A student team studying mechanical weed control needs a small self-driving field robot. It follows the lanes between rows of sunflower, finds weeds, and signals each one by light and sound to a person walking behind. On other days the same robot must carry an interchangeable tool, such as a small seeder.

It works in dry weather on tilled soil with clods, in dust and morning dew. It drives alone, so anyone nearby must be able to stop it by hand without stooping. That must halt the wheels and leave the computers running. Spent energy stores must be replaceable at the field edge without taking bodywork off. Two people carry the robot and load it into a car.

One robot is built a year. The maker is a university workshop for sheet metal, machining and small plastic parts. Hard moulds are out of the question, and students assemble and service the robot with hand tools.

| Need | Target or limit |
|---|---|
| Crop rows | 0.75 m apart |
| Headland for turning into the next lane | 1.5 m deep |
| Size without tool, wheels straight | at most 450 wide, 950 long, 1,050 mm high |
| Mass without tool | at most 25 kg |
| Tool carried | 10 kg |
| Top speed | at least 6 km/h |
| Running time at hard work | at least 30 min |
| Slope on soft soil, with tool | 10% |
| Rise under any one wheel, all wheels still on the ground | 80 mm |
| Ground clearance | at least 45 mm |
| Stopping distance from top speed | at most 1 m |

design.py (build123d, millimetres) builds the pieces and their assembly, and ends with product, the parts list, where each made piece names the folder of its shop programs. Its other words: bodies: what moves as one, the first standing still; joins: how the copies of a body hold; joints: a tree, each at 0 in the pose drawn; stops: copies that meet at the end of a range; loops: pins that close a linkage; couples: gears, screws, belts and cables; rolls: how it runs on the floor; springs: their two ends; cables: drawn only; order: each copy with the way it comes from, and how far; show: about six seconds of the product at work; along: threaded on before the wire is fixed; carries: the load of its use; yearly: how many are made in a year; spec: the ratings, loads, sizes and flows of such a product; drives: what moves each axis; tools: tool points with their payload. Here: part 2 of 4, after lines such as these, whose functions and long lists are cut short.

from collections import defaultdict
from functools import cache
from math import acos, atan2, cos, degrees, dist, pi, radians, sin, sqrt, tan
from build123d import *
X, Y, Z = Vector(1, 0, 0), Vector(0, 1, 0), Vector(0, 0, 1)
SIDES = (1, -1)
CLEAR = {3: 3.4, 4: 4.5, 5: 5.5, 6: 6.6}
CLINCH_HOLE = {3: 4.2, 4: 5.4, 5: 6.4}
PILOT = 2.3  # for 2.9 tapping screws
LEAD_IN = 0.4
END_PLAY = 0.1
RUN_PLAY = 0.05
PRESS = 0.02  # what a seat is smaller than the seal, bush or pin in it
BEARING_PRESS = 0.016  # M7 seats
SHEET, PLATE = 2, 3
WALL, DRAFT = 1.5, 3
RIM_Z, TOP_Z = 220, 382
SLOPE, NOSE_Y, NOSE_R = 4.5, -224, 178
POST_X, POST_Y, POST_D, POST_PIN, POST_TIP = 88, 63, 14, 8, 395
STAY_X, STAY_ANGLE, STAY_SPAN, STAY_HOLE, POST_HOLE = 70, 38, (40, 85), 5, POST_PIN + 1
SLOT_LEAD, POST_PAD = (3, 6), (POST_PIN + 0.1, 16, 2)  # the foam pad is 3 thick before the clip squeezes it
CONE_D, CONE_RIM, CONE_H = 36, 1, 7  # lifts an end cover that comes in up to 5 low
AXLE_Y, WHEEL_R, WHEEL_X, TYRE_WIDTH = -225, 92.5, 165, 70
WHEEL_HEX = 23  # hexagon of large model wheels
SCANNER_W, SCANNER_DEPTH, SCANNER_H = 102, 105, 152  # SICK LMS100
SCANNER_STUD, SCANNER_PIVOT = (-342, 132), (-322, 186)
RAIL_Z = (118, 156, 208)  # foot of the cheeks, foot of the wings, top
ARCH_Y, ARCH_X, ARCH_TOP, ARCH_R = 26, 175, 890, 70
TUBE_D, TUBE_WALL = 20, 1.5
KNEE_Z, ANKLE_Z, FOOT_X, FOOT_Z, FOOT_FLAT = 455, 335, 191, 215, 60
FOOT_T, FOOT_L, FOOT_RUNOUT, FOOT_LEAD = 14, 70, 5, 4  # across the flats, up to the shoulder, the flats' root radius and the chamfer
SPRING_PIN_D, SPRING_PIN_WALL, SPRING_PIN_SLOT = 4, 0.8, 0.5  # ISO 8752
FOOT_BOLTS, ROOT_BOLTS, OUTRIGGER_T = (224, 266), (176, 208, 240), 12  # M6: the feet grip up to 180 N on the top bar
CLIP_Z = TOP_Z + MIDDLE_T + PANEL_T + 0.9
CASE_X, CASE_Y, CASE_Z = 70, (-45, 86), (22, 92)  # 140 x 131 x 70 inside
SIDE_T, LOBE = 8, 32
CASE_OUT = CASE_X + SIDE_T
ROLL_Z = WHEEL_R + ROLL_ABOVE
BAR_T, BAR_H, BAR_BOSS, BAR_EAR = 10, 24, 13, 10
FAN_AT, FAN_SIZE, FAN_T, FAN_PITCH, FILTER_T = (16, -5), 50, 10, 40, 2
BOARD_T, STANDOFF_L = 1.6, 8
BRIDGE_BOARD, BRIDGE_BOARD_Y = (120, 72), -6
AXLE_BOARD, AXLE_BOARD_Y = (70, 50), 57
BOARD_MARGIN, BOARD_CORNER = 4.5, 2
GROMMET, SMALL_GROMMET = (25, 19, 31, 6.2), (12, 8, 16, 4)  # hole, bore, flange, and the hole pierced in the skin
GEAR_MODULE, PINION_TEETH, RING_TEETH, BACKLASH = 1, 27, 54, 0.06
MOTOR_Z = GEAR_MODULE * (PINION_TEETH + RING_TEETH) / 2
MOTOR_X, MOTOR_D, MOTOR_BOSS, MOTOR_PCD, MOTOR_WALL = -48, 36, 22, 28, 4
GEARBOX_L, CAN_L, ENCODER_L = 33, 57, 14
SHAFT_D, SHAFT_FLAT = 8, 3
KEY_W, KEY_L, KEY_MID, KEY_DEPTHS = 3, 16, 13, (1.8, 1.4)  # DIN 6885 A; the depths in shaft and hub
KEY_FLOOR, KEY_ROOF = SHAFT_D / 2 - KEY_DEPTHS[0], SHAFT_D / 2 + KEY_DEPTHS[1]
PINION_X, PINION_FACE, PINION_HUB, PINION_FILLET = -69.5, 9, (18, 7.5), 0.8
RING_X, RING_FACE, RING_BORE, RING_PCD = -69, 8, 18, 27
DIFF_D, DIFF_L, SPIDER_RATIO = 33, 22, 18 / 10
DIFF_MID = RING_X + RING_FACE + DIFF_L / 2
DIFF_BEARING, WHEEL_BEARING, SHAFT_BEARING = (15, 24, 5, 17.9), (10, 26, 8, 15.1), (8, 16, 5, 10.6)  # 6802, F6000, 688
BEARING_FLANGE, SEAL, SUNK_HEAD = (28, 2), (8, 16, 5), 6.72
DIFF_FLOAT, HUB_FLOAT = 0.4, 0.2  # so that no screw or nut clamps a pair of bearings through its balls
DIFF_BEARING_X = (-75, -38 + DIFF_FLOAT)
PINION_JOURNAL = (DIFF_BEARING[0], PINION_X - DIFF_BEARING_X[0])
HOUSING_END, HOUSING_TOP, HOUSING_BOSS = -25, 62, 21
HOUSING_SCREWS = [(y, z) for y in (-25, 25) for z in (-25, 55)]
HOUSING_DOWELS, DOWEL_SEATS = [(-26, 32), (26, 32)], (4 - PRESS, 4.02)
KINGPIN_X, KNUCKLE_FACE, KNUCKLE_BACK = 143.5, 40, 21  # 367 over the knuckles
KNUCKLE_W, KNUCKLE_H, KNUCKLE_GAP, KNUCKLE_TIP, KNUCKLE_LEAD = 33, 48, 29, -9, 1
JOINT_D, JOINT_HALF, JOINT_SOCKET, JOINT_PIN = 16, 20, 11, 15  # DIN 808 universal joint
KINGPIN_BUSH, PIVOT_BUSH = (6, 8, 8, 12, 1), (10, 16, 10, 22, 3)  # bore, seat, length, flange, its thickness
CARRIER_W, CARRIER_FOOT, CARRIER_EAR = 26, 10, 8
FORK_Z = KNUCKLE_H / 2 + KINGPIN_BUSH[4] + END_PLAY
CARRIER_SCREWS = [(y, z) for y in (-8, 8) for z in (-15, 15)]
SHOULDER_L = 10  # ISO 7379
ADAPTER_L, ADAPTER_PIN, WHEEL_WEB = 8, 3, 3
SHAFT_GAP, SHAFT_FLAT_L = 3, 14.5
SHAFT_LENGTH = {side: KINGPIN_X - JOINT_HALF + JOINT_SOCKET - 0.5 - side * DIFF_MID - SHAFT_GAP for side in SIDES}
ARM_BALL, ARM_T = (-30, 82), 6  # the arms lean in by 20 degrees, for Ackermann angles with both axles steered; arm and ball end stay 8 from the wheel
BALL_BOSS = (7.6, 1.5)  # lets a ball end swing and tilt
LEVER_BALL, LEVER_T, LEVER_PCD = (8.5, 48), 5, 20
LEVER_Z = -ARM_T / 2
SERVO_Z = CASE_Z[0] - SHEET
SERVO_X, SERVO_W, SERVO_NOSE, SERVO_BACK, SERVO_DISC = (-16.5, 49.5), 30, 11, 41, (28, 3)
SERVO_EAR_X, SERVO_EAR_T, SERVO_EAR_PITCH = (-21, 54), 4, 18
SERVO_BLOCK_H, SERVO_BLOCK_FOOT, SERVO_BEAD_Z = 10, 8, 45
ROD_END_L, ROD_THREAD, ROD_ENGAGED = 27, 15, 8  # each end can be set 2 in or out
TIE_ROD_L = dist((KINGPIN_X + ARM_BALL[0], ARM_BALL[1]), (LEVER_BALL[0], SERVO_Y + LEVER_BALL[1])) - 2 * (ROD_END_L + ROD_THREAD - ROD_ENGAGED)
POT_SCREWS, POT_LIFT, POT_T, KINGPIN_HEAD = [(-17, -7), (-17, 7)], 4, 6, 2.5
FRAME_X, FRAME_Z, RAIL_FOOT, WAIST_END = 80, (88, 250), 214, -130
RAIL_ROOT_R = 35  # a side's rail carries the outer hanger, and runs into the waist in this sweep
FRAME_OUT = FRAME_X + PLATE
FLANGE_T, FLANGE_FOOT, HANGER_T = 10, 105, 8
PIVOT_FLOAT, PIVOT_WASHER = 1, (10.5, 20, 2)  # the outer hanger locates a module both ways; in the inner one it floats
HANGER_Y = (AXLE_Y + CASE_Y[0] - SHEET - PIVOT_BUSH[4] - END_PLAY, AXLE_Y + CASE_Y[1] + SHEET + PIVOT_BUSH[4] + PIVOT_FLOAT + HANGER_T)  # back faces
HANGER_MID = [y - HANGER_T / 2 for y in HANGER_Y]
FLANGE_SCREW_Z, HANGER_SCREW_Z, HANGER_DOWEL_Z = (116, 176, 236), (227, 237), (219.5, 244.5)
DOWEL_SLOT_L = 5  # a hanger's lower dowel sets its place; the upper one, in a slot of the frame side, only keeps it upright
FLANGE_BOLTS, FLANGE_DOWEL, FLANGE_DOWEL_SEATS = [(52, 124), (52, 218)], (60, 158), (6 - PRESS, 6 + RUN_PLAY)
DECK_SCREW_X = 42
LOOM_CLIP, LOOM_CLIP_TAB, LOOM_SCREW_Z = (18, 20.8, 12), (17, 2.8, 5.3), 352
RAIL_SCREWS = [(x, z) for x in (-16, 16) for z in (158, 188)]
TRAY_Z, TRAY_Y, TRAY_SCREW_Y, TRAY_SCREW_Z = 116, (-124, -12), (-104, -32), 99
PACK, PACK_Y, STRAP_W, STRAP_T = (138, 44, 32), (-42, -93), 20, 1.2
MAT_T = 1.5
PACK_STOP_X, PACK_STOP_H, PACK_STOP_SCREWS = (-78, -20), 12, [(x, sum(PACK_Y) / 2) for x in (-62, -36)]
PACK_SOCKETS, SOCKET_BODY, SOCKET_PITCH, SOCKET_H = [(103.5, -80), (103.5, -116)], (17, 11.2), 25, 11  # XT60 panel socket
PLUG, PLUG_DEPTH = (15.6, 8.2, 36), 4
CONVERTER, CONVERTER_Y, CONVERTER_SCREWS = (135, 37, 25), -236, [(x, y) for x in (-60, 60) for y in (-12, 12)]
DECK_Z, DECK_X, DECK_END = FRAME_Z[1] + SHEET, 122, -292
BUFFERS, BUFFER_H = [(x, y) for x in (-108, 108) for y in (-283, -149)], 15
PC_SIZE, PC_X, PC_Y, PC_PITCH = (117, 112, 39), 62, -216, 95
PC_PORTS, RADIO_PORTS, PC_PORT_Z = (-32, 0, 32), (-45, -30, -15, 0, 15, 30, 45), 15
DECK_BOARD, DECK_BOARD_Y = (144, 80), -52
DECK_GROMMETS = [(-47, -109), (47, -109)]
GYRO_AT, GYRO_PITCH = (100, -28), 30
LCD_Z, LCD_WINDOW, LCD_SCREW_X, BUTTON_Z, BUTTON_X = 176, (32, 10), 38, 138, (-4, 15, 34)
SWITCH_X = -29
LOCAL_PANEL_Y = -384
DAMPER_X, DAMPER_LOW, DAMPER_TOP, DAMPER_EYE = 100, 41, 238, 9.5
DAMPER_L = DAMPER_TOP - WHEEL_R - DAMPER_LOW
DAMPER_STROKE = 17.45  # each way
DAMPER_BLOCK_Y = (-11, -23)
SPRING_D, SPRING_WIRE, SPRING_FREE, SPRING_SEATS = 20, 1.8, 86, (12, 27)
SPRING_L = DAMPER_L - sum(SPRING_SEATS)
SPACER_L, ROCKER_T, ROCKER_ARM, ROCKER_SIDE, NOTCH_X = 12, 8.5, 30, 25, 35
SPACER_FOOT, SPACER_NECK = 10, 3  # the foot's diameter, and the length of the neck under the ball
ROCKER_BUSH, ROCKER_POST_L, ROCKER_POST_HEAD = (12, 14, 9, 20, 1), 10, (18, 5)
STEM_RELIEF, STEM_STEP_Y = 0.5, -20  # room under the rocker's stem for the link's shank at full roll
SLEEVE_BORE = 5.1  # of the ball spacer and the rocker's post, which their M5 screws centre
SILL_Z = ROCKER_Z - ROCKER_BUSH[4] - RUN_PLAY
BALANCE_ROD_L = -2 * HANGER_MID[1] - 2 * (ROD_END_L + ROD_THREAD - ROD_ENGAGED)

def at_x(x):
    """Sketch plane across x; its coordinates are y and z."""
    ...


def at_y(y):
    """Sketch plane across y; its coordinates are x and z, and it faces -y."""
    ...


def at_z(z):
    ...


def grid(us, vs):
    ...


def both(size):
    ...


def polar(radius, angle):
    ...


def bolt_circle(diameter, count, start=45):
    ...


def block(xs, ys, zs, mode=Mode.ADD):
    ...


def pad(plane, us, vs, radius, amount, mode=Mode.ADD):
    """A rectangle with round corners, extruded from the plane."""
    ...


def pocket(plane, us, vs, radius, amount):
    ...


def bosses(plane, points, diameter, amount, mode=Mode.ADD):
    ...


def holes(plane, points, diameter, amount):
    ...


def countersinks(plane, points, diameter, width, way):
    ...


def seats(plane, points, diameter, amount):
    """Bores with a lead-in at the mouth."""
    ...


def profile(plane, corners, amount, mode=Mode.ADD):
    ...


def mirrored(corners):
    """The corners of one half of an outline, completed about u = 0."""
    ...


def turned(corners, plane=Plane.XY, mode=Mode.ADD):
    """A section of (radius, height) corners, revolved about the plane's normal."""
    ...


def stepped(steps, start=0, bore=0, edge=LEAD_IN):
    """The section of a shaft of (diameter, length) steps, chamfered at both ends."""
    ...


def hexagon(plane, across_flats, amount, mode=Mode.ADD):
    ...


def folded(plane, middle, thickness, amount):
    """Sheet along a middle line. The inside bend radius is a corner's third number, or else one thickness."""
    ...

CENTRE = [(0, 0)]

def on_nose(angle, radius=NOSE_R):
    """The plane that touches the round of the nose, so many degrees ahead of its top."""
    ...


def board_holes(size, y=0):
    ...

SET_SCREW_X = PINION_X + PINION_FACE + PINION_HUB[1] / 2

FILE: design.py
def make_fan_filter():
    with BuildPart() as screen:
        pad(Plane.XY, both(FAN_SIZE / 2), both(FAN_SIZE / 2), 4, FILTER_T)
        holes(at_z(0.3), CENTRE, FAN_SIZE - 4, FILTER_T)
        holes(Plane.XY, grid(both(FAN_PITCH / 2), both(FAN_PITCH / 2)), 4.3, FILTER_T)
    return screen.part


def make_fan_frame():
    with BuildPart() as frame:
        pad(Plane.XY, both(FAN_SIZE / 2), both(FAN_SIZE / 2), 4, FAN_T)
        holes(Plane.XY, CENTRE, FAN_SIZE - 2.8, FAN_T)
        bosses(at_z(FAN_T), CENTRE, 25, -2)
        with Locations((0, 0, FAN_T - 1)), PolarLocations(18, 3):
            Box(12.5, 3.5, 2)
        bosses(at_z(FAN_T), CENTRE, 3, -6)
        bosses(at_z(FAN_T - 6), CENTRE, 5, -1)
        holes(Plane.XY, grid(both(FAN_PITCH / 2), both(FAN_PITCH / 2)), 4.3, FAN_T)
    return frame.part


def make_fan_rotor():
    with BuildPart() as rotor:
        turned([(12.5, 0.5, 1), (12.5, FAN_T - 2.2), (1.53, FAN_T - 2.2), (1.53, FAN_T - 5.9), (2.6, FAN_T - 5.9), (2.6, FAN_T - 7.1), (1, FAN_T - 7.1), (1, 0.5)])
        with PolarLocations(17, 7), Locations(Location((0, 0, 4.2), (35, 0, 0))):
            Box(11, 9, 0.8)
    return rotor.part


def make_board(size):
    with BuildPart() as board:
        pad(Plane.XY, both(size[0] / 2), both(size[1] / 2), BOARD_CORNER, BOARD_T)
        holes(Plane.XY, board_holes(size), 3.2, BOARD_T)
    return board.part


def make_bridge_board():
    return make_board(BRIDGE_BOARD)


def make_axle_board():
    return make_board(AXLE_BOARD)


def make_power_board():
    return make_board(DECK_BOARD)


def make_hub_board():
    return make_board(DECK_BOARD)


# ---------------------------------------------------------------- axle module: drive

def make_gear_housing():
    mouth, motor = at_x(-CASE_X), [(0, MOTOR_Z)]
    to = lambda x: x + CASE_X
    with BuildPart() as housing:
        pad(mouth, both(LOBE), (-LOBE, HOUSING_TOP), 8, to(MOTOR_X))
        pad(mouth, both(HOUSING_BOSS), (-HOUSING_BOSS, CASE_Z[0]), 3, to(HOUSING_END))
        holes(mouth, CENTRE, GEAR_MODULE * (RING_TEETH + 2) + 3, to(RING_X + RING_FACE + 1.5))
        holes(mouth, motor, MOTOR_PCD + 7, to(MOTOR_X - MOTOR_WALL))
        holes(mouth, CENTRE, DIFF_D + 3, to(DIFF_BEARING_X[1]))
        seats(at_x(DIFF_BEARING_X[1]), CENTRE, DIFF_BEARING[1] - BEARING_PRESS, DIFF_BEARING[2])
        holes(mouth, CENTRE, 20, to(DIFF_BEARING_X[1] + DIFF_BEARING[2] + 1))
        holes(mouth, CENTRE, 12, to(HOUSING_END))  # leaves a shoulder for the seal
        seats(at_x(HOUSING_END), CENTRE, SEAL[1] - PRESS, -SEAL[2])
        seats(at_x(MOTOR_X), motor, MOTOR_BOSS + RUN_PLAY, -MOTOR_WALL)
        holes(at_x(MOTOR_X), [(y, z + MOTOR_Z) for y, z in bolt_circle(MOTOR_PCD, 4)], CLEAR[3], -MOTOR_WALL)
        holes(mouth, HOUSING_SCREWS, 4, 11)
        seats(mouth, HOUSING_DOWELS, DOWEL_SEATS[0], to(MOTOR_X))
        holes(at_z(HOUSING_TOP), [(SET_SCREW_X, 0)], 6, -8)  # for the pinion's set screw and for grease
    return housing.part


def gear_outline(teeth):
    """Involute teeth of 20 degrees, the first on +x."""
    pitch = GEAR_MODULE * teeth / 2
    base, root, tip = pitch * cos(radians(20)), pitch - 1.25 * GEAR_MODULE, pitch + GEAR_MODULE
    involute = lambda r: tan(acos(base / r)) - acos(base / r)
    half = lambda r: degrees((pi * GEAR_MODULE / 2 - BACKLASH) / (2 * pitch) + involute(pitch) - involute(max(r, base)))
    with BuildSketch() as gear:
        with BuildLine():
            for k in range(teeth):
                mid = 360 * k / teeth
                for side in SIDES:
                    ThreePointArc([polar(r, mid + side * half(r)) for r in (root, pitch, tip)])
                Line(polar(tip, mid - half(tip)), polar(tip, mid + half(tip)))
                Line(polar(root, mid + half(root)), polar(root, mid + 360 / teeth - half(root)))
        make_face()
    return gear.sketch


def make_pinion():
    teeth, foot, top = gear_outline(PINION_TEETH), -PINION_JOURNAL[1], PINION_FACE + PINION_HUB[1]
    with BuildPart() as pinion:
        extrude(teeth, PINION_FACE)
        bosses(at_z(PINION_FACE), CENTRE, *PINION_HUB)
        fillet(pinion.edges().filter_by(GeomType.CIRCLE).filter_by(lambda edge: edge.is_closed).sort_by(Axis.Z)[0], PINION_FILLET)
        turned([*stepped([PINION_JOURNAL], foot)[:3], (PINION_JOURNAL[0] / 2, 0), (0, 0)])
        seats(at_z(top), CENTRE, SHAFT_D, foot - top)
        block((0, KEY_ROOF), both(KEY_W / 2), (foot, top), Mode.SUBTRACT)
        holes(at_x(0), [(0, SET_SCREW_X - PINION_X)], 4, PINION_HUB[0])
    return pinion.part


def make_ring_gear():
    teeth = gear_outline(RING_TEETH)
    with BuildPart() as gear:
        extrude(teeth, RING_FACE)
        seats(at_z(RING_FACE), CENTRE, RING_BORE, -RING_FACE)
        holes(Plane.XY, bolt_circle(RING_PCD, 4), CLEAR[3], RING_FACE)
        countersinks(Plane.XY, bolt_circle(RING_PCD, 4), CLEAR[3], (SUNK_HEAD - CLEAR[3]) / 2, 1)
    return gear.part


def make_gearbox():
    """Face on z = 0, shaft toward +z."""
    with BuildPart() as gearbox:
        turned(stepped([(MOTOR_D, GEARBOX_L), (MOTOR_BOSS, 2.5)], -GEARBOX_L))
        holes(Plane.XY, bolt_circle(MOTOR_PCD, 4), 3, -8)
        holes(at_z(2.5), CENTRE, SHAFT_D + RUN_PLAY, -12.5)
        holes(at_z(-10), CENTRE, 24, -4.2)  # room of the last planet carrier
    return gearbox.part


def make_motor():
    end = -GEARBOX_L - CAN_L
    with BuildPart() as motor:
        turned(stepped([(MOTOR_D - 0.6, 12), (MOTOR_D, CAN_L - 24), (MOTOR_D - 0.6, 12)], end))
        for y in both(15.5):  # terminals
            block(both(2), (y - 0.4, y + 0.4), (end - 7, end))
        with Locations((0, 0, end + 7)), PolarLocations(MOTOR_D / 2, 4, 45):  # cooling slots
            Box(4, 9, 4, mode=Mode.SUBTRACT)
    return motor.part


def make_encoder():
    end = -GEARBOX_L - CAN_L - ENCODER_L
    with BuildPart() as encoder:
        turned(stepped([(27, ENCODER_L)], end))
        block(both(2.5), both(6), (end - 4, end))  # plug
    return encoder.part


def make_motor_thermistor():
    """A bead in its drop of epoxy, on top of the can."""
    with BuildPart() as bead:
        pad(at_z(MOTOR_D / 2 + 3), both(4), both(3), 2, -4)
        holes(at_x(-5), CENTRE, MOTOR_D, 10)
    return bead.part


def make_servo_thermistor():
    with BuildPart() as bead:
        pad(Plane.XY, both(4), both(3), 2, 3)
    return bead.part


KEY_SEAT = Plane((KEY_FLOOR, 0, KEY_MID), Z, X)


def make_pinion_key():
    with BuildPart() as key:
        with BuildSketch():
            SlotOverall(KEY_L, KEY_W)
        extrude(amount=KEY_W)
        chamfer(key.faces().filter_by(Plane.XY).edges(), 0.2)
    return key.part


def make_gearbox_shaft():
    with BuildPart() as shaft:
        turned(stepped([(23, 4), (SHAFT_D - 0.01, 32.6)], -14.1))
        with BuildSketch(KEY_SEAT):
            SlotOverall(KEY_L, KEY_W)
        extrude(amount=KEY_W, mode=Mode.SUBTRACT)
    return shaft.part


def make_differential():
    """The case with its spider pin; 0 is its middle."""
    journal, start = DIFF_BEARING[0], DIFF_BEARING_X[0] - DIFF_MID
    with BuildPart() as case:
        turned(stepped([(journal, DIFF_BEARING[2]), (RING_BORE - 0.02, RING_FACE + 1), (DIFF_D, DIFF_L), (17.5, 1), (journal, DIFF_BEARING[2])], start, 12 + RUN_PLAY))
        holes(at_z(-8), CENTRE, 22, 16)
        bosses(at_x(-12), CENTRE, 4, 24)
        holes(at_z(-DIFF_L / 2), bolt_circle(RING_PCD, 4), 3, 7)
    return case.part


def make_spider_gear():
    with BuildPart() as gear:
        turned([(2.03, 5.8), (3, 5.8), (5.2, 9.6), (2.03, 9.6)])
    return gear.part


def make_differential_output():
    with BuildPart() as gear:
        turned([(0, SHAFT_GAP), (5.6, SHAFT_GAP), (9.6, 5.4), (9.6, 8 - END_PLAY), (6, 8 - END_PLAY), (6, 17), (0, 17)])
        with BuildSketch():
            Circle(SHAFT_D / 2 + 0.02)
            with Locations((SHAFT_FLAT + 0.03 + 5, 0)):
                Rectangle(10, 10, mode=Mode.SUBTRACT)
        extrude(amount=17, mode=Mode.SUBTRACT)
        countersinks(at_z(17), CENTRE, 2 * SHAFT_FLAT, 2, -1)
    return gear.part


SHAFT_PIN = JOINT_PIN - (JOINT_HALF - JOINT_SOCKET + 0.5)  # from a shaft's end to its cross pin


def make_half_shaft(side):
    with BuildPart() as shaft:
        turned(stepped([(SHAFT_D, SHAFT_LENGTH[side])]))
        block((SHAFT_FLAT, SHAFT_D), both(SHAFT_D), (0, SHAFT_FLAT_L), Mode.SUBTRACT)
        holes(at_x(-SHAFT_D), [(0, SHAFT_LENGTH[side] - SHAFT_PIN)], ADAPTER_PIN - PRESS, 2 * SHAFT_D)
    return shaft.part


def make_long_half_shaft():
    return make_half_shaft(1)


def make_short_half_shaft():
    return make_half_shaft(-1)


def make_joint_yoke():
    with BuildPart() as yoke:
        pad(at_x(-JOINT_D), both(3.5), (-3.5, JOINT_HALF), 3.4, 2 * JOINT_D)
        block(both(4.2), both(5), (-5, JOINT_HALF), Mode.SUBTRACT)
        block(both(JOINT_D), both(JOINT_D), (8, JOINT_HALF))
        bosses(at_z(-5), CENTRE, JOINT_D, JOINT_HALF + 5, Mode.INTERSECT)
        holes(at_x(-JOINT_D), CENTRE, 4 + RUN_PLAY, 2 * JOINT_D)
        holes(at_z(JOINT_HALF), CENTRE, SHAFT_D + 0.02, -JOINT_SOCKET)
        holes(at_x(-JOINT_D), [(0, JOINT_PIN)], ADAPTER_PIN, 2 * JOINT_D)
    return yoke.part


def make_joint_cross():
    with BuildPart() as cross:
        Box(8.2, 8.2, 7)
        bosses(at_x(-7.5), CENTRE, 4, 15)
        bosses(at_y(7.5), CENTRE, 4, 15)
    return cross.part


STUB_START = JOINT_PIN - SHAFT_PIN
STUB_PIN = KNUCKLE_FACE + 3.5
STUB_STEPS = [(SHAFT_D, JOINT_HALF - STUB_START), (12.5, KNUCKLE_BACK - JOINT_HALF), (WHEEL_BEARING[0], KNUCKLE_FACE + ADAPTER_L - 1 - KNUCKLE_BACK), (6.2, 2.5), (8, 11.5)]


def make_stub_axle():
    with BuildPart() as axle:
        turned(stepped(STUB_STEPS, STUB_START, edge=0.8))
        holes(at_x(-10), [(0, JOINT_PIN), (0, STUB_PIN)], ADAPTER_PIN - PRESS, 20)
    return axle.part


def make_sleeve(outside, bore, length):
    with BuildPart() as sleeve:
        turned(stepped([(outside, length)], bore=bore, edge=0.2))
    return sleeve.part


BEARING_SPACER = (14, 10.1, KNUCKLE_FACE - KNUCKLE_BACK - 2 * WHEEL_BEARING[2])
BALL_SPACER_STEPS = [(SPACER_FOOT, SPACER_L - SPACER_NECK), (BALL_BOSS[0], SPACER_NECK)]


def make_bearing_spacer():
    return make_sleeve(*BEARING_SPACER)


def make_ball_spacer():
    """A wide foot stands on the side plate; the neck lets the ball end tilt."""
    with BuildPart() as spacer:
        turned(stepped(BALL_SPACER_STEPS, bore=SLEEVE_BORE, edge=0.2))
    return spacer.part


def make_wheel_adapter():
    with BuildPart() as adapter:
        hexagon(at_z(1), WHEEL_HEX, ADAPTER_L - 1)
        bosses(Plane.XY, CENTRE, 12.8, 1)
        holes(Plane.XY, CENTRE, WHEEL_BEARING[0] + 0.03, ADAPTER_L)
        pocket(Plane.XY, both(10), both(ADAPTER_PIN / 2 + RUN_PLAY), 1.5, STUB_PIN - KNUCKLE_FACE + 1.8)  # takes the drive pin
    return adapter.part


HUB_X = (KNUCKLE_BACK + BEARING_FLANGE[1], KNUCKLE_FACE - BEARING_FLANGE[1] - HUB_FLOAT)  # the outer bearing is pressed home on the spacer


def make_knuckle():
    """The kingpin is z, outboard is +x. Turned over, it is the other side's."""
    (back, face), (ball_x, ball_y), half, top = HUB_X, ARM_BALL, KNUCKLE_W / 2, KNUCKLE_H / 2
    with BuildPart() as knuckle:
        profile(at_z(-top), [(KNUCKLE_TIP, -half, 10), (face, -half), (face, half), (KNUCKLE_TIP, half, 10)], KNUCKLE_H)
        block((KNUCKLE_TIP, back), both(KNUCKLE_W), both(KNUCKLE_GAP / 2), Mode.SUBTRACT)
        for up in SIDES:  # leads the ears in between the bushes
            profile(at_y(half), [(KNUCKLE_TIP, up * top), (KNUCKLE_TIP + KNUCKLE_LEAD, up * top), (KNUCKLE_TIP, up * (top - KNUCKLE_LEAD))], KNUCKLE_W, Mode.SUBTRACT)
        profile(at_z(-ARM_T / 2), [(face, half), (face, 38, 12), (-14, 41.5, 8), (ball_x + 7, 58, 8), (ball_x + 7, ball_y + 7, 6), (ball_x - 7, ball_y + 7, 6), (ball_x - 7, ball_y - 3, 6),
                                   (-32, 68, 8), (-32, 51, 10), (-20, 30, 10), (back, 27.5, 5.2), (back, half)], ARM_T)
        bosses(at_z(-ARM_T / 2 - BALL_BOSS[1]), [ARM_BALL], BALL_BOSS[0], ARM_T + 2 * BALL_BOSS[1])
        seats(at_x(back), CENTRE, WHEEL_BEARING[1] - BEARING_PRESS, face - back)
        countersinks(at_x(face), CENTRE, WHEEL_BEARING[1] - BEARING_PRESS, LEAD_IN, -1)
        holes(at_z(-top), [(0, 0), ARM_BALL], 5, KNUCKLE_H)
    return knuckle.part


def make_carrier():
    foot, tip, top, half = CASE_OUT + CARRIER_FOOT, KINGPIN_X + 10, FORK_Z + CARRIER_EAR, CARRIER_W / 2
    spigot = at_x(-DIFF_BEARING_X[0])
    with BuildPart() as carrier:
        profile(at_y(half), [(CASE_OUT, -top), (tip, -top), (tip, -FORK_Z), (foot, -FORK_Z, 5.2), (foot, FORK_Z, 5.2), (tip, FORK_Z), (tip, top), (CASE_OUT, top)], CARRIER_W)
        profile(at_z(-top), [(CASE_OUT, -half), (tip, -half, 9), (tip, half, 9), (CASE_OUT, half)], 2 * top, Mode.INTERSECT)
        lug = mirrored([(14, top - 1), (14, top), (7, top, 5.2), (7, DAMPER_LOW + 7, 6.5)])
        profile(at_y(-SHOULDER_L / 2), [(DAMPER_X + u, *rest) for u, *rest in lug], half - SHOULDER_L / 2)
        holes(at_y(0), [(DAMPER_X, DAMPER_LOW)], 5, half)
        bosses(spigot, CENTRE, DIFF_BEARING[1] - RUN_PLAY, CASE_OUT + DIFF_BEARING_X[0])
        holes(spigot, CENTRE, 20.5, 1)
        seats(spigot.offset(1), CENTRE, SHAFT_BEARING[1] - BEARING_PRESS, SHAFT_BEARING[2])
        holes(spigot, CENTRE, 13, 15)
        holes(at_x(CASE_OUT), CARRIER_SCREWS, CLEAR[4], CARRIER_FOOT)
        holes(at_z(-top), [(KINGPIN_X, 0)], KINGPIN_BUSH[1] - PRESS, 2 * top)
        holes(at_z(top), [(KINGPIN_X + x, y) for x, y in POT_SCREWS], 3, -CARRIER_EAR)
    return carrier.part

# ---------------------------------------------------------------- axle module: steering

def make_servo_block():
    with BuildPart() as servo_block:
        pad(Plane.XY, (-4.2, SERVO_BLOCK_FOOT + 3.5), both(SERVO_EAR_PITCH / 2 + 4.5), 1.5, SERVO_BLOCK_H)
        holes(Plane.XY, grid([0], both(SERVO_EAR_PITCH / 2)), 4, SERVO_BLOCK_H)
        holes(Plane.XY, grid([SERVO_BLOCK_FOOT], both(SERVO_EAR_PITCH / 2)), 3, SERVO_BLOCK_H)
    return servo_block.part


def make_servo():
    """Large-scale servo case, hanging: its ears' back is z = 0 and the output points down."""
    with BuildPart() as servo:
        pad(at_z(-SERVO_NOSE), SERVO_X, both(SERVO_W / 2), 1, SERVO_BACK + SERVO_NOSE)
        pad(Plane.XY, (SERVO_EAR_X[0] - 4, SERVO_EAR_X[1] + 4), both(SERVO_W / 2 - 1), 1, -SERVO_EAR_T)
        bosses(at_z(-SERVO_NOSE), CENTRE, 18, -2)
        holes(Plane.XY, grid(SERVO_EAR_X, both(SERVO_EAR_PITCH / 2)), 4.4, -SERVO_EAR_T)
        holes(at_z(-7), CENTRE, 8, -SERVO_NOSE)
        holes(at_z(-7), CENTRE, 21, 3.2)  # room of the last gear
    return servo.part


def make_servo_output():
    """The 8 mm spline with its aluminium disc."""
    face = LEVER_Z + LEVER_T - SERVO_Z
    with BuildPart() as output:
        turned(stepped([SERVO_DISC, (13, 1.5), (7.9, 6.6), (20, 3)], face))
        holes(at_z(face), bolt_circle(LEVER_PCD, 4), 3, SERVO_DISC[1])
    return output.part


def make_steering_lever():
    (x, y), hub = LEVER_BALL, SERVO_DISC[0] / 2
    with BuildPart() as lever:
        profile(Plane.XY, mirrored([(hub, -hub, 13), (x + 6, y + 6, 5)]), LEVER_T)
        bosses(Plane.XY, grid(both(x), [y]), BALL_BOSS[0], -BALL_BOSS[1])
        holes(Plane.XY, bolt_circle(LEVER_PCD, 4), CLEAR[3], LEVER_T)
        holes(at_z(LEVER_T), grid(both(x), [y]), 5, -LEVER_T - BALL_BOSS[1])
    return lever.part


TIE_ROD_STEPS, BALANCE_ROD_STEPS = ([(5, ROD_THREAD - 2), (3.8, 2), (8, length), (3.8, 2), (5, ROD_THREAD - 2)] for length in (TIE_ROD_L, BALANCE_ROD_L))


def make_rod(steps):
    with BuildPart() as rod:
        turned(stepped(steps, -ROD_THREAD, edge=0.6))
        holes(at_x(-5), [(0, steps[2][1] / 2)], 3, 10)  # for a tommy bar
    return rod.part


def make_tie_rod():
    return make_rod(TIE_ROD_STEPS)


def make_rod_end():
    """Ball at the origin with its bore along z, shank along +x."""
    with BuildPart() as eye:
        Cylinder(8, 6)
        bosses(at_x(6.8), CENTRE, 8.8, ROD_END_L - 6.8)
        hexagon(at_x(ROD_END_L), 9, -4)
        holes(at_x(ROD_END_L), CENTRE, 5, -11)
        Sphere(5.585, mode=Mode.SUBTRACT)
    return eye.part


def make_rod_end_ball():
    with BuildPart() as ball:
        Sphere(5.555)
        Box(12, 12, 8, mode=Mode.INTERSECT)
        Cylinder(2.5, 8, mode=Mode.SUBTRACT)
    return ball.part


SENSOR_KINGPIN_STEPS = [(5, 7.5), (3.8, 2), (KINGPIN_BUSH[0] - 0.04, SHOULDER_L), (10, KINGPIN_HEAD), (4, POT_LIFT + POT_T - KINGPIN_HEAD)]
KINGPIN_FLATS, POT_FLAT = 8, 1.5


def make_sensor_kingpin():
    """A kingpin whose head carries the potentiometer's shaft; the head's underside is z = 0.
    The rotor's D fits on either flat, so wherever the thread seats, one way round keeps the track's gap 40 degrees outside the steering range."""
    with BuildPart() as pin:
        turned(stepped(SENSOR_KINGPIN_STEPS, -SHOULDER_L - 9.5))
        for side in SIDES:
            block((side * POT_FLAT, side * 5), both(5), (KINGPIN_HEAD, 20), Mode.SUBTRACT)
            block((side * KINGPIN_FLATS / 2, side * 6), both(6), (0, KINGPIN_HEAD), Mode.SUBTRACT)
    return pin.part


def make_potentiometer_seat():
    with BuildPart() as seat:
        pad(Plane.XY, (-22, 9.5), both(11.5), 5, POT_LIFT)
        holes(Plane.XY, CENTRE, 12, POT_LIFT)
        holes(Plane.XY, POT_SCREWS, CLEAR[3], POT_LIFT)
    return seat.part


def make_potentiometer():
    with BuildPart() as case:
        profile(Plane.XY, [(-22, -11, 3), (10, -11, 10), (10, 11, 10), (-22, 11, 3)], POT_T)
        holes(Plane.XY, CENTRE, 8 + RUN_PLAY, POT_T)
        holes(at_z(2), CENTRE, 15, 2)
        holes(Plane.XY, POT_SCREWS, 3.2, POT_T)
    return case.part


def make_potentiometer_rotor():
    with BuildPart() as rotor:
        turned(stepped([(8, 2.1), (14.5, 1.8), (8, 2.1)], bore=4.06))
        block((POT_FLAT + 0.04, 2.5), both(2), (0, POT_T))
    return rotor.part


# ---------------------------------------------------------------- frame

DECK_SCREWS = grid(both(DECK_SCREW_X), [-FLANGE_T / 2, *HANGER_MID])
DECK_UNITS = grid(both(GYRO_AT[0]), [GYRO_AT[1] + v for v in both(GYRO_PITCH / 2)])
SOCKET_SCREWS = grid(both(SOCKET_PITCH / 2), [0])
PC_SCREWS = grid(both(PC_X), [PC_Y + v for v in both(PC_PITCH / 2)])


def make_centre_flange():
    """Two of these, or one and an implement, meet face to face: each has one dowel, and two bolts into the other."""
    face, low, top = at_y(0), FLANGE_FOOT, FRAME_Z[1]
    with BuildPart() as flange:
        profile(face, mirrored([(FRAME_X, low), (FRAME_X, top), (NOTCH_X, top, 2), (NOTCH_X, SILL_Z, 6)]), FLANGE_T)
        profile(face, mirrored([(40, low + 10, 6), (40, low + 28, 6), (50, low + 36, 6), (50, SILL_Z - 18, 8)]), FLANGE_T, Mode.SUBTRACT)
        holes(face, FLANGE_BOLTS, CLEAR[6], FLANGE_T)
        holes(face, [(-x, z) for x, z in FLANGE_BOLTS], 6, FLANGE_T)
        seats(face, [FLANGE_DOWEL], FLANGE_DOWEL_SEATS[0], FLANGE_T)
        seats(face, [(-FLANGE_DOWEL[0], FLANGE_DOWEL[1])], FLANGE_DOWEL_SEATS[1], FLANGE_T)
        holes(at_z(top), grid(both(DECK_SCREW_X), [-FLANGE_T / 2]), 4, -11)
        for side in SIDES:
            holes(at_x(side * FRAME_X), grid([-FLANGE_T / 2], FLANGE_SCREW_Z), 5, -side * 13)
    return flange.part


def make_hanger():
    """Its back is y = 0."""
    top, sill = FRAME_Z[1], ROCKER_BUSH[3] / 2
    with BuildPart() as hanger:
        profile(at_y(0), mirrored([(18, ROLL_Z - 17, 15), (25, 174, 16), (FRAME_X, RAIL_FOOT), (FRAME_X, top), (NOTCH_X, top, 2), (NOTCH_X, SILL_Z - 4, 6), (sill + 4, SILL_Z - 4, 6), (sill, SILL_Z)]), HANGER_T)
        holes(at_y(0), grid(both(53), [224]), 16, HANGER_T)
        holes(at_z(SILL_Z), [(0, -HANGER_T / 2)], 5, -13)  # the balance rocker's pivot
        seats(at_y(0), [(0, ROLL_Z)], PIVOT_BUSH[1] - PRESS, HANGER_T)
        holes(at_y(0), RAIL_SCREWS, 5, HANGER_T)
        holes(at_z(top), grid(both(DECK_SCREW_X), [-HANGER_T / 2]), 4, -11)
        for side in SIDES:
            holes(at_x(side * FRAME_X), grid([-HANGER_T / 2], HANGER_SCREW_Z), 4, -side * 12)
            holes(at_x(side * FRAME_X), grid([-HANGER_T / 2], HANGER_DOWEL_Z), DOWEL_SEATS[0], -side * 7)
    return hanger.part


def make_frame_side():
    (low, top), end, plane = FRAME_Z, HANGER_MID[0] - 8, at_x(0)
    with BuildPart() as side:
        profile(plane, [(-0.2, low), (WAIST_END, low, 8), (WAIST_END, RAIL_FOOT, RAIL_ROOT_R), (end, RAIL_FOOT, 4), (end, top, 2), (-0.2, top)], PLATE)
        pocket(plane, (PACK_Y[1] - 25, PACK_Y[0] + 25), (TRAY_Z - 1.5, TRAY_Z + PACK[2] + 6), 3, PLATE)  # the packs slide in here
        pocket(plane, (WAIST_END + 20, -46), (172, top - 22), 10, PLATE)
        holes(plane, grid([-FLANGE_T / 2], FLANGE_SCREW_Z), CLEAR[5], PLATE)
        holes(plane, grid([-ARCH_Y], ROOT_BOLTS), CLEAR[6], PLATE)
        holes(plane, grid(HANGER_MID, HANGER_DOWEL_Z[:1]), DOWEL_SEATS[1], PLATE)
        with BuildSketch(plane), Locations(*grid(HANGER_MID, HANGER_DOWEL_Z[1:])):
            SlotOverall(DOWEL_SLOT_L, DOWEL_SEATS[1], rotation=90)
        extrude(amount=PLATE, mode=Mode.SUBTRACT)
        holes(plane, grid(HANGER_MID, HANGER_SCREW_Z) + grid(TRAY_SCREW_Y, [TRAY_SCREW_Z]) + [(AXLE_Y + y, DAMPER_TOP) for y in DAMPER_BLOCK_Y], CLEAR[4], PLATE)
    return side.part


def make_battery_tray():
    half, reach = SHEET / 2, PACK[0] / 2
    with BuildPart() as tray:
        folded(at_y(TRAY_Y[1]), mirrored([(FRAME_X - half, FRAME_Z[0] + 2), (FRAME_X - half, TRAY_Z - half)]), SHEET, TRAY_Y[1] - TRAY_Y[0])
        for side, y in grid(SIDES, PACK_Y):
            pocket(Plane((0, y, TRAY_Z)), (side * reach, side * (reach + 3)), both(STRAP_W / 2 + 2), 1, -SHEET)
        holes(at_z(TRAY_Z), PACK_STOP_SCREWS, CLEAR[3], -SHEET)
        holes(at_x(-FRAME_X), grid(TRAY_SCREW_Y, [TRAY_SCREW_Z]), CLINCH_HOLE[4], 2 * FRAME_X)
    return tray.part


def make_pack_stop():
    """A bay with a flared mouth for the far end of each pack, and a way for its strap."""
    end, half, mouth = -PACK[0] / 2, PACK[1] / 2 + 0.3, PACK_STOP_X[1]
    with BuildPart() as stop:
        pad(Plane.XY, PACK_STOP_X, (PACK_Y[1] - half - 4, PACK_Y[0] + half + 4), 1, PACK_STOP_H)
        for y in PACK_Y:
            bay = [(end - 3.5, STRAP_W / 2 + 2), (end, STRAP_W / 2 + 2), (end, half), (mouth - 8, half), (mouth, half + 2)]
            profile(Plane((0, y, 0)), bay + [(x, -v) for x, v in reversed(bay)], PACK_STOP_H, Mode.SUBTRACT)
        holes(Plane.XY, PACK_STOP_SCREWS, PILOT, PACK_STOP_H)
    return stop.part


STAY_TOP = on_nose(STAY_ANGLE, NOSE_R - WALL - 0.25)


def make_deck():
    """The top plate of a frame half; two tongues are bent up as stays for the cover's nose."""
    mid = DECK_Z - SHEET / 2
    knee, tip = (STAY_TOP.from_local_coords((0, v, -SHEET / 2)) for v in (-10.5, 9))
    near, far = STAY_SPAN
    with BuildPart() as deck:
        folded(at_x(-DECK_X), [(-0.2, mid), (knee.Y, mid), (knee.Y, knee.Z), (tip.Y, tip.Z)], SHEET, 2 * DECK_X)
        profile(at_z(FRAME_Z[1]), mirrored([(DECK_X, -0.2, 4), (DECK_X, DECK_END, 6), (far, DECK_END, 6), (far, -400), (near, -400), (near, DECK_END, 6)]), 100, Mode.INTERSECT)
        top = at_z(DECK_Z)
        pocket(top, both(62), (CONVERTER_Y + 24, HANGER_Y[1] - 22), 12, -SHEET)
        holes(top, [(x, CONVERTER_Y + y) for x, y in CONVERTER_SCREWS], CLEAR[3], -SHEET)
        for seat in (Plane((x, y, DECK_Z)) for x, y in PACK_SOCKETS):
            pocket(seat, *(both(size / 2 + 0.3) for size in SOCKET_BODY), 1, -SHEET)
            holes(seat, SOCKET_SCREWS, CLEAR[3], -SHEET)
        holes(top, DECK_SCREWS + BUFFERS, CLEAR[4], -SHEET)
        holes(top, grid(both(POST_X), [-POST_Y]), CLEAR[5], -SHEET)
        holes(top, board_holes(DECK_BOARD, DECK_BOARD_Y), CLINCH_HOLE[3], -SHEET)
        holes(top, DECK_UNITS, CLEAR[3], -SHEET)
        holes(top, DECK_GROMMETS, GROMMET[0], -SHEET)
        holes(top, grid(both(ROCKER_SIDE), HANGER_MID[1:]), 11, -SHEET)  # for the balance rod's screws
        holes(STAY_TOP, grid(both(STAY_X), [0]), CLINCH_HOLE[4], -SHEET)
    return deck.part


def make_pack_mat():
    with BuildPart() as mat:
        pad(Plane.XY, both(PACK[0] / 2), both(PACK[1] / 2 - 1), 3, MAT_T)
    return mat.part


def make_computer_tray():
    with BuildPart() as tray:
        pad(Plane.XY, both(DECK_X), (DECK_END, 2 * PC_Y - DECK_END), 6, SHEET)
        for x in both(PC_X):
            pocket(Plane.XY, (x - 40, x + 40), (PC_Y - 36, PC_Y + 36), 10, SHEET)
        holes(Plane.XY, BUFFERS, CLEAR[4], SHEET)
        holes(Plane.XY, PC_SCREWS, CLEAR[3], SHEET)
        holes(Plane.XY, grid(both(DECK_SCREW_X), HANGER_MID[:1]), 11, SHEET)  # for the driver
    return tray.part


POST_SHOULDER = TOP_Z - WALL - CONE_H - POST_PAD[2]
POST_STEPS = [(POST_D, POST_SHOULDER - DECK_Z), (POST_PIN, POST_TIP - POST_SHOULDER)]
POST_THREAD = 14


def make_body_post():
    with BuildPart() as post:
        turned(stepped(POST_STEPS, edge=1))
        holes(Plane.XY, CENTRE, 5, POST_THREAD)
        holes(at_x(-POST_D), [(0, CLIP_Z - DECK_Z)], 2, 2 * POST_D)
        holes(at_x(-POST_D), [(0, LOOM_SCREW_Z - DECK_Z)], 5, 2 * POST_D)
    return post.part


def make_post_cone():
    """Slides on the post's pin; the pad under it presses the covers against the clip."""
    bore = POST_PIN / 2 + 0.15
    with BuildPart() as cone:
        turned([(bore, 0), (CONE_D / 2, 0), (CONE_D / 2, CONE_RIM), (POST_D / 2, CONE_H), (bore, CONE_H)])
    return cone.part


def make_outrigger():
    """A gusset from the frame's side, under the deck's edge, up to the arch's foot."""
    end, face = FOOT_X - FOOT_T / 2, at_y(OUTRIGGER_T / 2)
    (root_low, root_top), (low, top) = ((bolts[0] - 8, bolts[-1] + 8) for bolts in (ROOT_BOLTS, FOOT_BOLTS))
    with BuildPart() as outrigger:
        profile(face, [(FRAME_OUT, root_low), (FRAME_OUT + 14, root_low, 8), (end - 14, low, 8), (end, low), (end, top), (end - 14, top, 8), (DECK_X + 3, root_top, 8),
                       (FRAME_OUT, root_top)], OUTRIGGER_T)
        profile(face, [(FRAME_OUT + 19, root_low + 15, 6.5), (end - 19, low + 9, 6.5), (end - 19, top - 14, 6.5), (DECK_X + 5, root_top - 10, 8), (FRAME_OUT + 19, root_top - 10, 6.5)],
                OUTRIGGER_T, Mode.SUBTRACT)
        holes(at_x(FRAME_OUT), grid([0], ROOT_BOLTS), 6, 16)
        holes(at_x(end), grid([0], FOOT_BOLTS), 6, -16)
    return outrigger.part


def make_local_panel():
    cheek, face = (SCANNER_W - SHEET) / 2, at_y(LOCAL_PANEL_Y)
    with BuildPart() as panel:
        folded(at_z(RAIL_Z[0]), mirrored([(cheek, SCANNER_PIVOT[0] + 12), (cheek, LOCAL_PANEL_Y + SHEET / 2)]), SHEET, RAIL_Z[2] - RAIL_Z[0])
        holes(at_x(-SCANNER_W), [SCANNER_STUD, SCANNER_PIVOT], CLINCH_HOLE[5], 2 * SCANNER_W)
        pocket(face, both(LCD_WINDOW[0]), (LCD_Z - LCD_WINDOW[1], LCD_Z + LCD_WINDOW[1]), 1, -SHEET)
        holes(face, grid(both(LCD_SCREW_X), [LCD_Z]), CLEAR[3], -SHEET)
        holes(face, grid(BUTTON_X, [BUTTON_Z]), 12.3, -SHEET)
        holes(face, [(SWITCH_X, BUTTON_Z)], SWITCH_HOLE, -SHEET)
    return panel.part


# ---------------------------------------------------------------- suspension

PIVOT_SHANK = PIVOT_WASHER[2] + HANGER_T + PIVOT_BUSH[4] + END_PLAY + SHEET + 0.3
PIVOT_STEPS = [(8, BAR_BOSS - 2.5), (6.2, 2.5), (PIVOT_BUSH[0] - RUN_PLAY, PIVOT_SHANK)]
PIVOT_HEAD = (17, 6)


def make_pivot_pin():
    with BuildPart() as pin:
        turned([*stepped(PIVOT_STEPS, -PIVOT_SHANK - BAR_BOSS, edge=0.8)[:-3], (PIVOT_STEPS[-1][0] / 2, 0), (0, 0)])
        hexagon(Plane.XY, *PIVOT_HEAD)
    return pin.part


def make_balance_rocker():
    """A bell crank: the link to the axle hangs under its stem, and the balance rod lies on either side arm."""
    stem, sides, (boss, rise) = [(0, -ROCKER_ARM)], grid(both(ROCKER_SIDE), [0]), BALL_BOSS
    with BuildPart() as rocker:
        profile(Plane.XY, mirrored([(6, -ROCKER_ARM - 6, 5), (7, -7, 8), (ROCKER_SIDE + 6, -6, 5), (ROCKER_SIDE + 6, 6, 5), (0, 12, 30)]), ROCKER_T)
        block(both(ROCKER_SIDE), (-2 * ROCKER_ARM, STEM_STEP_Y), (0, STEM_RELIEF), Mode.SUBTRACT)
        bosses(at_z(STEM_RELIEF), stem, boss, -rise - STEM_RELIEF)
        bosses(at_z(ROCKER_T), sides, boss, rise)
        seats(Plane.XY, CENTRE, ROCKER_BUSH[1] - PRESS, ROCKER_T)
        holes(at_z(-rise), stem + sides, 5, ROCKER_T + 2 * rise)
    return rocker.part


ROCKER_POST_STEPS = [(ROCKER_BUSH[0] - 0.04, ROCKER_POST_L), ROCKER_POST_HEAD]


def make_rocker_post():
    """The rocker's journal. A screw through it clamps its foot on the hanger's sill, and its head keeps the rocker on."""
    with BuildPart() as post:
        turned(stepped(ROCKER_POST_STEPS, bore=SLEEVE_BORE, edge=0.2))
    return post.part


def make_balance_rod():
    return make_rod(BALANCE_ROD_STEPS)


def make_damper_block():
    with BuildPart() as damper_block:
        profile(at_z(-7), [(FRAME_OUT, -SHOULDER_L / 2), (DAMPER_X + 7, -SHOULDER_L / 2), (DAMPER_X + 7, -29, 10), (FRAME_OUT, -29)], 14)
        holes(at_x(FRAME_OUT), grid(DAMPER_BLOCK_Y, [0]), 4, 12)
        holes(at_y(-SHOULDER_L / 2), [(DAMPER_X, 0)], 5, 13)
    return damper_block.part


DAMPER_PISTON = 37.5  # below the upper eye


def damper_eye():
    bosses(at_y(DAMPER_EYE / 2), CENTRE, 12, DAMPER_EYE)
    holes(at_y(DAMPER_EYE / 2), CENTRE, KINGPIN_BUSH[0] + 0.04, DAMPER_EYE)


def make_damper_body():
    with BuildPart() as body:
        turned(stepped([(15.4, 60 - SPRING_SEATS[1]), (SPRING_D + 1, 3), (15.4, SPRING_SEATS[1] - 12), (8, 5)], -60))
        damper_eye()
        holes(at_z(-DAMPER_PISTON - DAMPER_STROKE - 2), CENTRE, 12 + RUN_PLAY, 2 * DAMPER_STROKE + 4)
        holes(at_z(-60), CENTRE, 4 + RUN_PLAY, 10)
    return body.part


def make_damper_rod():
    with BuildPart() as rod:
        turned(stepped([(8, SPRING_SEATS[0] - 7), (SPRING_D + 1, 3), (15.4, 3), (4, DAMPER_L - DAMPER_PISTON - SPRING_SEATS[0] - 5), (12, 4)], 4))
        damper_eye()
    return rod.part


def make_damper_spring():
    return make_ring(SPRING_D - 2 * SPRING_WIRE, SPRING_D, SPRING_L)


# ---------------------------------------------------------------- bought electrics

def make_battery_pack():
    with BuildPart() as pack:
        block(both(PACK[0] / 2), both(PACK[1] / 2), (0, PACK[2]))
        fillet(pack.edges().filter_by(Axis.X), 3)
    return pack.part


def make_battery_strap():
    """Runs round the pack's length, and closes over its near end, at the frame's window."""
    with BuildPart() as strap:
        pad(at_y(STRAP_W / 2), both(PACK[0] / 2 + STRAP_T), (-SHEET - STRAP_T, MAT_T + PACK[2] + STRAP_T), 1.5, STRAP_W)
        block(both(PACK[0] / 2), both(STRAP_W), (-SHEET, MAT_T + PACK[2]), Mode.SUBTRACT)
    return strap.part


def make_pack_socket():
    """Its flange lies on z = 0, its mouth looks down."""
    with BuildPart() as socket:
        pad(Plane.XY, both(17), both(8), 5, 4)
        pad(at_z(-4), *(both(size / 2) for size in SOCKET_BODY), 1, SOCKET_H + 4)
        pocket(at_z(PLUG_DEPTH), both(PLUG[0] / 2), both(PLUG[1] / 2), 1, -PLUG[2])
        holes(Plane.XY, SOCKET_SCREWS, 3, 4)
    return socket.part


def make_pack_plug():
    with BuildPart() as plug:
        pad(at_z(PLUG_DEPTH), both(PLUG[0] / 2), both(PLUG[1] / 2), 1, -PLUG[2])
        for side in SIDES:  # finger grips
            pocket(at_y(side * PLUG[1] / 2), both(5), (PLUG_DEPTH - PLUG[2] + 3, -12), 1, side * 0.8)
    return plug.part


def make_converter():
    """It hangs under z = 0."""
    with BuildPart() as converter:
        pad(Plane.XY, both(CONVERTER[0] / 2), both(CONVERTER[1] / 2), 3, -CONVERTER[2])
        with Locations((0, 0, -CONVERTER[2])), GridLocations(0, 5, 1, 6):  # fins
            Box(CONVERTER[0], 3, 10, mode=Mode.SUBTRACT)
        holes(Plane.XY, CONVERTER_SCREWS, 3, -6)
    return converter.part


SWITCH_HOLE = 23  # hole in the panel
SWITCH_BEZEL = 26  # bezel's diameter
SWITCH_LIP = 2.2  # bezel's height above the panel
SWITCH_PANEL_MIN = 0.8  # thinnest panel
SWITCH_PANEL_MAX = 2.5  # thickest panel
SWITCH_DEPTH = 17  # body behind the panel's front, without terminals
SWITCH_BALL = 19.2  # rocker's diameter
SWITCH_TIP = 10  # rocker's tilt to either side
SWITCH_TABS = [(0, -3.5), (0, 3.5)]  # terminals' places
SWITCH_TAB = 6.3  # terminals' width
SWITCH_TAB_T = 0.8  # terminals' thickness
SWITCH_TAB_L = 8  # terminals' length


def make_main_switch():
    r, down = SWITCH_HOLE / 2 - 0.15, (Align.CENTER, Align.CENTER, Align.MAX)
    with BuildPart() as body:
        Cylinder(SWITCH_BEZEL / 2, SWITCH_LIP, align=(Align.CENTER, Align.CENTER, Align.MIN))
        fillet(body.edges().group_by(Axis.Z)[-1], SWITCH_LIP / 2)
        Cylinder(r, SWITCH_DEPTH, align=down)
        with BuildSketch(Plane.XZ):
            for s in (-1, 1):
                with BuildLine():
                    Polyline((s * (r - 1), -SWITCH_PANEL_MIN), (s * (r + 0.15), -SWITCH_PANEL_MIN), (s * (r + 0.9), -SWITCH_PANEL_MAX - 0.4), (s * (r - 0.2), -SWITCH_DEPTH + 1), (s * (r - 1), -SWITCH_DEPTH + 1), close=True)
                make_face()
        extrude(amount=2.5, both=True)  # sprung wings: their slope grips the hole's back edge at any panel thickness
        Sphere(SWITCH_BALL / 2 + 0.2, mode=Mode.SUBTRACT)  # the seat that the rocker tips in
        with Locations(*[(x, y, 0.5 - SWITCH_DEPTH) for x, y in SWITCH_TABS]):
            Box(SWITCH_TAB, SWITCH_TAB_T, SWITCH_TAB_L + 0.5, align=down)
        with Locations(*[Location((x, y, 3 - SWITCH_DEPTH - SWITCH_TAB_L), (90, 0, 0)) for x, y in SWITCH_TABS]):
            Cylinder(SWITCH_TAB / 6, 2, mode=Mode.SUBTRACT)
    return body.part


def make_main_switch_rocker():
    r, up = SWITCH_BALL / 2, SWITCH_LIP - 0.2
    with BuildPart() as rocker:
        with Locations(Location((0, 0, 0), (SWITCH_TIP, 0, 0))):
            Sphere(r)  # a ball cut to a rocker, so that it tips in its seat without a gap
            with Locations((0, 0, -r / 2)):
                Box(2 * r, 2 * r, r, align=(Align.CENTER, Align.CENTER, Align.MAX), mode=Mode.SUBTRACT)
            for side, align in ((1, Align.MIN), (-1, Align.MAX)):
                with Locations(Location((0, 0, up), (side * SWITCH_TIP, 0, 0))):
                    Box(3 * r, 3 * r, 2 * r, align=(Align.CENTER, align, Align.MIN), mode=Mode.SUBTRACT)
            with Locations(Location((0, 0, up), (SWITCH_TIP, 0, 0))):
                with Locations((0, r / 2, 0)):
                    Box(r / 12, r / 3, 0.4, mode=Mode.SUBTRACT)  # I
            with Locations(Location((0, 0, up), (-SWITCH_TIP, 0, 0))):
                with Locations((0, -r / 2, 0)):
                    Torus(r / 6, r / 24, mode=Mode.SUBTRACT)  # O
    return rocker.part


def make_mini_pc():
    width, depth, height = PC_SIZE
    with BuildPart() as computer:
        pad(Plane.XY, both(width / 2), both(depth / 2), 10, height)
        chamfer(computer.edges().group_by(Axis.Z)[-1], 1.5)
        for x, half in zip(PC_PORTS, (7, 8, 4)):  # USB, network, supply
            block((x - half, x + half), (depth / 2 - 3, depth / 2), (PC_PORT_Z - 6, PC_PORT_Z + 6), Mode.SUBTRACT)
        with Locations((0, depth / 2, height - 9)), GridLocations(8, 0, 10, 1):
            Box(4, 4, 8, mode=Mode.SUBTRACT)
        holes(Plane.XY, grid([0], both(PC_PITCH / 2)), 3, 6)
    return computer.part


def make_radio():
    depth = PC_SIZE[1]
    with BuildPart() as radio:
        pad(Plane.XY, both(57), both(depth / 2), 5, 28)
        for x in RADIO_PORTS:
            block((x - 6, x + 6), (depth / 2 - 3, depth / 2), (PC_PORT_Z - 6, PC_PORT_Z + 6), Mode.SUBTRACT)
        turned([(0, 0), (5, 0), (3.5, 62, 2), (0, 62)], Plane((-40, 35, 28)))  # aerial
        holes(Plane.XY, grid([0], both(PC_PITCH / 2)), 3, 6)
    return radio.part


def make_deck_unit(width, height):
    """Gyroscope, satellite receiver or CAN adapter."""
    with BuildPart() as unit:
        pad(Plane.XY, both(width / 2), both(GYRO_PITCH / 2 + 6), 3, height)
        chamfer(unit.edges().group_by(Axis.Z)[-1], 1)
        holes(Plane.XY, grid([0], both(GYRO_PITCH / 2)), 3, 6)
    return unit.part


def make_display():
    with BuildPart() as display:
        pad(Plane.XY, both(LCD_SCREW_X + 4), both(17), 2, -13)
        pad(Plane.XY, both(LCD_WINDOW[0] - 0.4), both(LCD_WINDOW[1] - 0.4), 1, SHEET)
        holes(Plane.XY, grid(both(LCD_SCREW_X), [0]), 3, -6)
    return display.part


def make_panel_unit(bezel, height, depth):
    """A button, lamp or buzzer for a 12 mm hole; the panel's face is z = 0."""
    with BuildPart() as unit:
        turned([(0, -depth), (6, -depth), (6, 0), (bezel / 2, 0), (bezel / 2, 1.5), (bezel / 2 - 2, 1.5), (bezel / 2 - 2, height, 1), (0, height)])
        for x in both(2.5):
            block((x - 0.3, x + 0.3), both(1.4), (-depth - 4, -depth))
    return unit.part


def make_cable_gland():
    with BuildPart() as gland:
        turned([(0, -8), (6, -8), (6, 0), (7.2, 0), (7.2, 19, 4), (0, 19)])
        hexagon(Plane.XY, 15, 3)
        hexagon(at_z(7), 15, 6)
        holes(at_z(-8), CENTRE, 5.2, 27)
    return gland.part


def make_cable_clamp(band, foot):
    """A P-clip: its screw stands on the origin, and the lead runs along y."""
    (bore, outside, width), (reach, tab, hole) = band, foot
    with BuildPart() as clip:
        block((-reach, width / 2), both(width / 2), (0, tab))
        bosses(at_y(width / 2), [(-reach, outside / 2)], outside, width)
        holes(at_y(width / 2), [(-reach, outside / 2)], bore, width)
        holes(Plane.XY, CENTRE, hole, tab)
    return clip.part


def make_cable_tie(width):
    with BuildPart() as tie:
        with BuildSketch():
            with Locations((0, -1)):
                SlotCenterToCenter(11, TUBE_D + 2.4, rotation=90)
                SlotCenterToCenter(11, TUBE_D, rotation=90, mode=Mode.SUBTRACT)
        extrude(amount=width / 2, both=True)
        block(both(width / 2 + 0.5), (TUBE_D / 2 + 4.8, TUBE_D / 2 + 6.5 + width / 2), both(width / 2 + 1.2))
    return tie.part


# ---------------------------------------------------------------- standard parts

SCREW_HEAD = {3: (5.5, 5.7, 2.5), 4: (7, 7.6, 3), 5: (8.5, 9.5, 4), 6: (10, 10.5, 5)}  # cap head, button head, key


def shank(d, length):
    return [(0, -length), (d * 0.38, -length), (d / 2, d * 0.12 - length), (d / 2, 0)]


def make_cap_screw(d, length):
    head, _, key = SCREW_HEAD[d]
    with BuildPart() as screw:
        turned([*shank(d, length), (head / 2, 0), (head / 2, 0.9 * d), (0.45 * head, d), (0, d)])
        hexagon(at_z(d), key, -0.55 * d, Mode.SUBTRACT)
    return screw.part


def make_button_screw(d, length):
    head, high = SCREW_HEAD[d][1], 0.55 * d
    with BuildPart() as screw:
        turned([*shank(d, length), (head / 2, 0), (head / 2, 0.15 * high), (0.4 * head, 0.65 * high), (0.23 * head, high), (0, high)])
        hexagon(at_z(high), (d + 1) / 2, -0.35 * d, Mode.SUBTRACT)
    return screw.part


def make_countersunk_screw(d, length):
    with BuildPart() as screw:
        turned([*shank(d, length)[:-1], (d / 2, (d - SUNK_HEAD) / 2), (SUNK_HEAD / 2, 0), (0, 0)])
        hexagon(Plane.XY, 2, -1.5, Mode.SUBTRACT)
    return screw.part


def make_tapping_screw(length):
    with BuildPart() as screw:
        turned([(0, -length), (0.3, -length), (1.45, 2.3 - length), (1.45, 0), (2.75, 0), (2.75, 1.4), (1.8, 2.4), (0, 2.4)])
        for wide, long in ((0.3, 1.4), (1.4, 0.3)):
            block(both(wide), both(long), (1.1, 3), Mode.SUBTRACT)
    return screw.part


def make_hex_bolt(d, length):
    with BuildPart() as bolt:
        turned([*shank(d, length), (0, 0)])
        hexagon(Plane.XY, 1.6 * d, 0.7 * d)
    return bolt.part


def make_set_screw(d, length):
    with BuildPart() as screw:
        turned([*shank(d, length), (0, 0)])
        hexagon(Plane.XY, d / 2, -d / 2, Mode.SUBTRACT)
    return screw.part


SHOULDER_D = 6  # shoulder diameter, h8
SHOULDER_M = 5  # thread, major diameter
SHOULDER_PITCH = 0.8  # thread pitch
SHOULDER_B = 9.5  # thread length below the shoulder, neck included
SHOULDER_NECK = 3.86  # neck diameter between thread and shoulder
SHOULDER_NECKW = 2.4  # neck length, without thread
SHOULDER_RELIEF = 2  # grinding relief under the head, where the shoulder doesn't guide
SHOULDER_HEAD = 10  # head diameter
SHOULDER_K = 4.5  # head height
SHOULDER_HEX = 3  # hexagon socket, across flats
SHOULDER_SOCKET = 2.4  # socket depth

def make_shoulder_screw():
    down = (Align.CENTER, Align.CENTER, Align.MAX)
    with BuildPart() as screw:
        with Locations((0, 0, SHOULDER_L + SHOULDER_K)):
            Cylinder(SHOULDER_HEAD / 2, SHOULDER_K, align=down)
        chamfer(screw.edges().group_by(Axis.Z)[-1], 0.04 * SHOULDER_HEAD)
        with BuildSketch(Plane.XY.offset(SHOULDER_L + SHOULDER_K)):
            RegularPolygon(SHOULDER_HEX / 2, 6, major_radius=False)
        extrude(amount=-SHOULDER_SOCKET, mode=Mode.SUBTRACT)
        with Locations((0, 0, SHOULDER_L)):
            Cylinder(0.47 * SHOULDER_D, SHOULDER_RELIEF, align=down)
        with Locations((0, 0, SHOULDER_L - SHOULDER_RELIEF)):
            Cylinder(SHOULDER_D / 2, SHOULDER_L - SHOULDER_RELIEF, align=down)  # the ground shoulder
        chamfer(screw.edges().group_by(Axis.Z)[0], 0.03 * SHOULDER_D)
        Cylinder(SHOULDER_NECK / 2, SHOULDER_NECKW, align=down)
        with Locations((0, 0, -SHOULDER_NECKW)):
            Cylinder(SHOULDER_M / 2, SHOULDER_B - SHOULDER_NECKW, align=down)  # the thread, at its major diameter
        chamfer(screw.edges().group_by(Axis.Z)[0], 0.6 * SHOULDER_PITCH)
    return screw.part


def make_pin(d, length):
    with BuildPart() as pin:
        turned(stepped([(d, length)], edge=0.3))
    return pin.part


def make_spring_pin(length):
    with BuildPart() as pin:
        turned(stepped([(SPRING_PIN_D, length)], -length, SPRING_PIN_D - 2 * SPRING_PIN_WALL))
        block(both(SPRING_PIN_SLOT / 2), (-SPRING_PIN_D, 0), (-length, 0), Mode.SUBTRACT)
    return pin.part
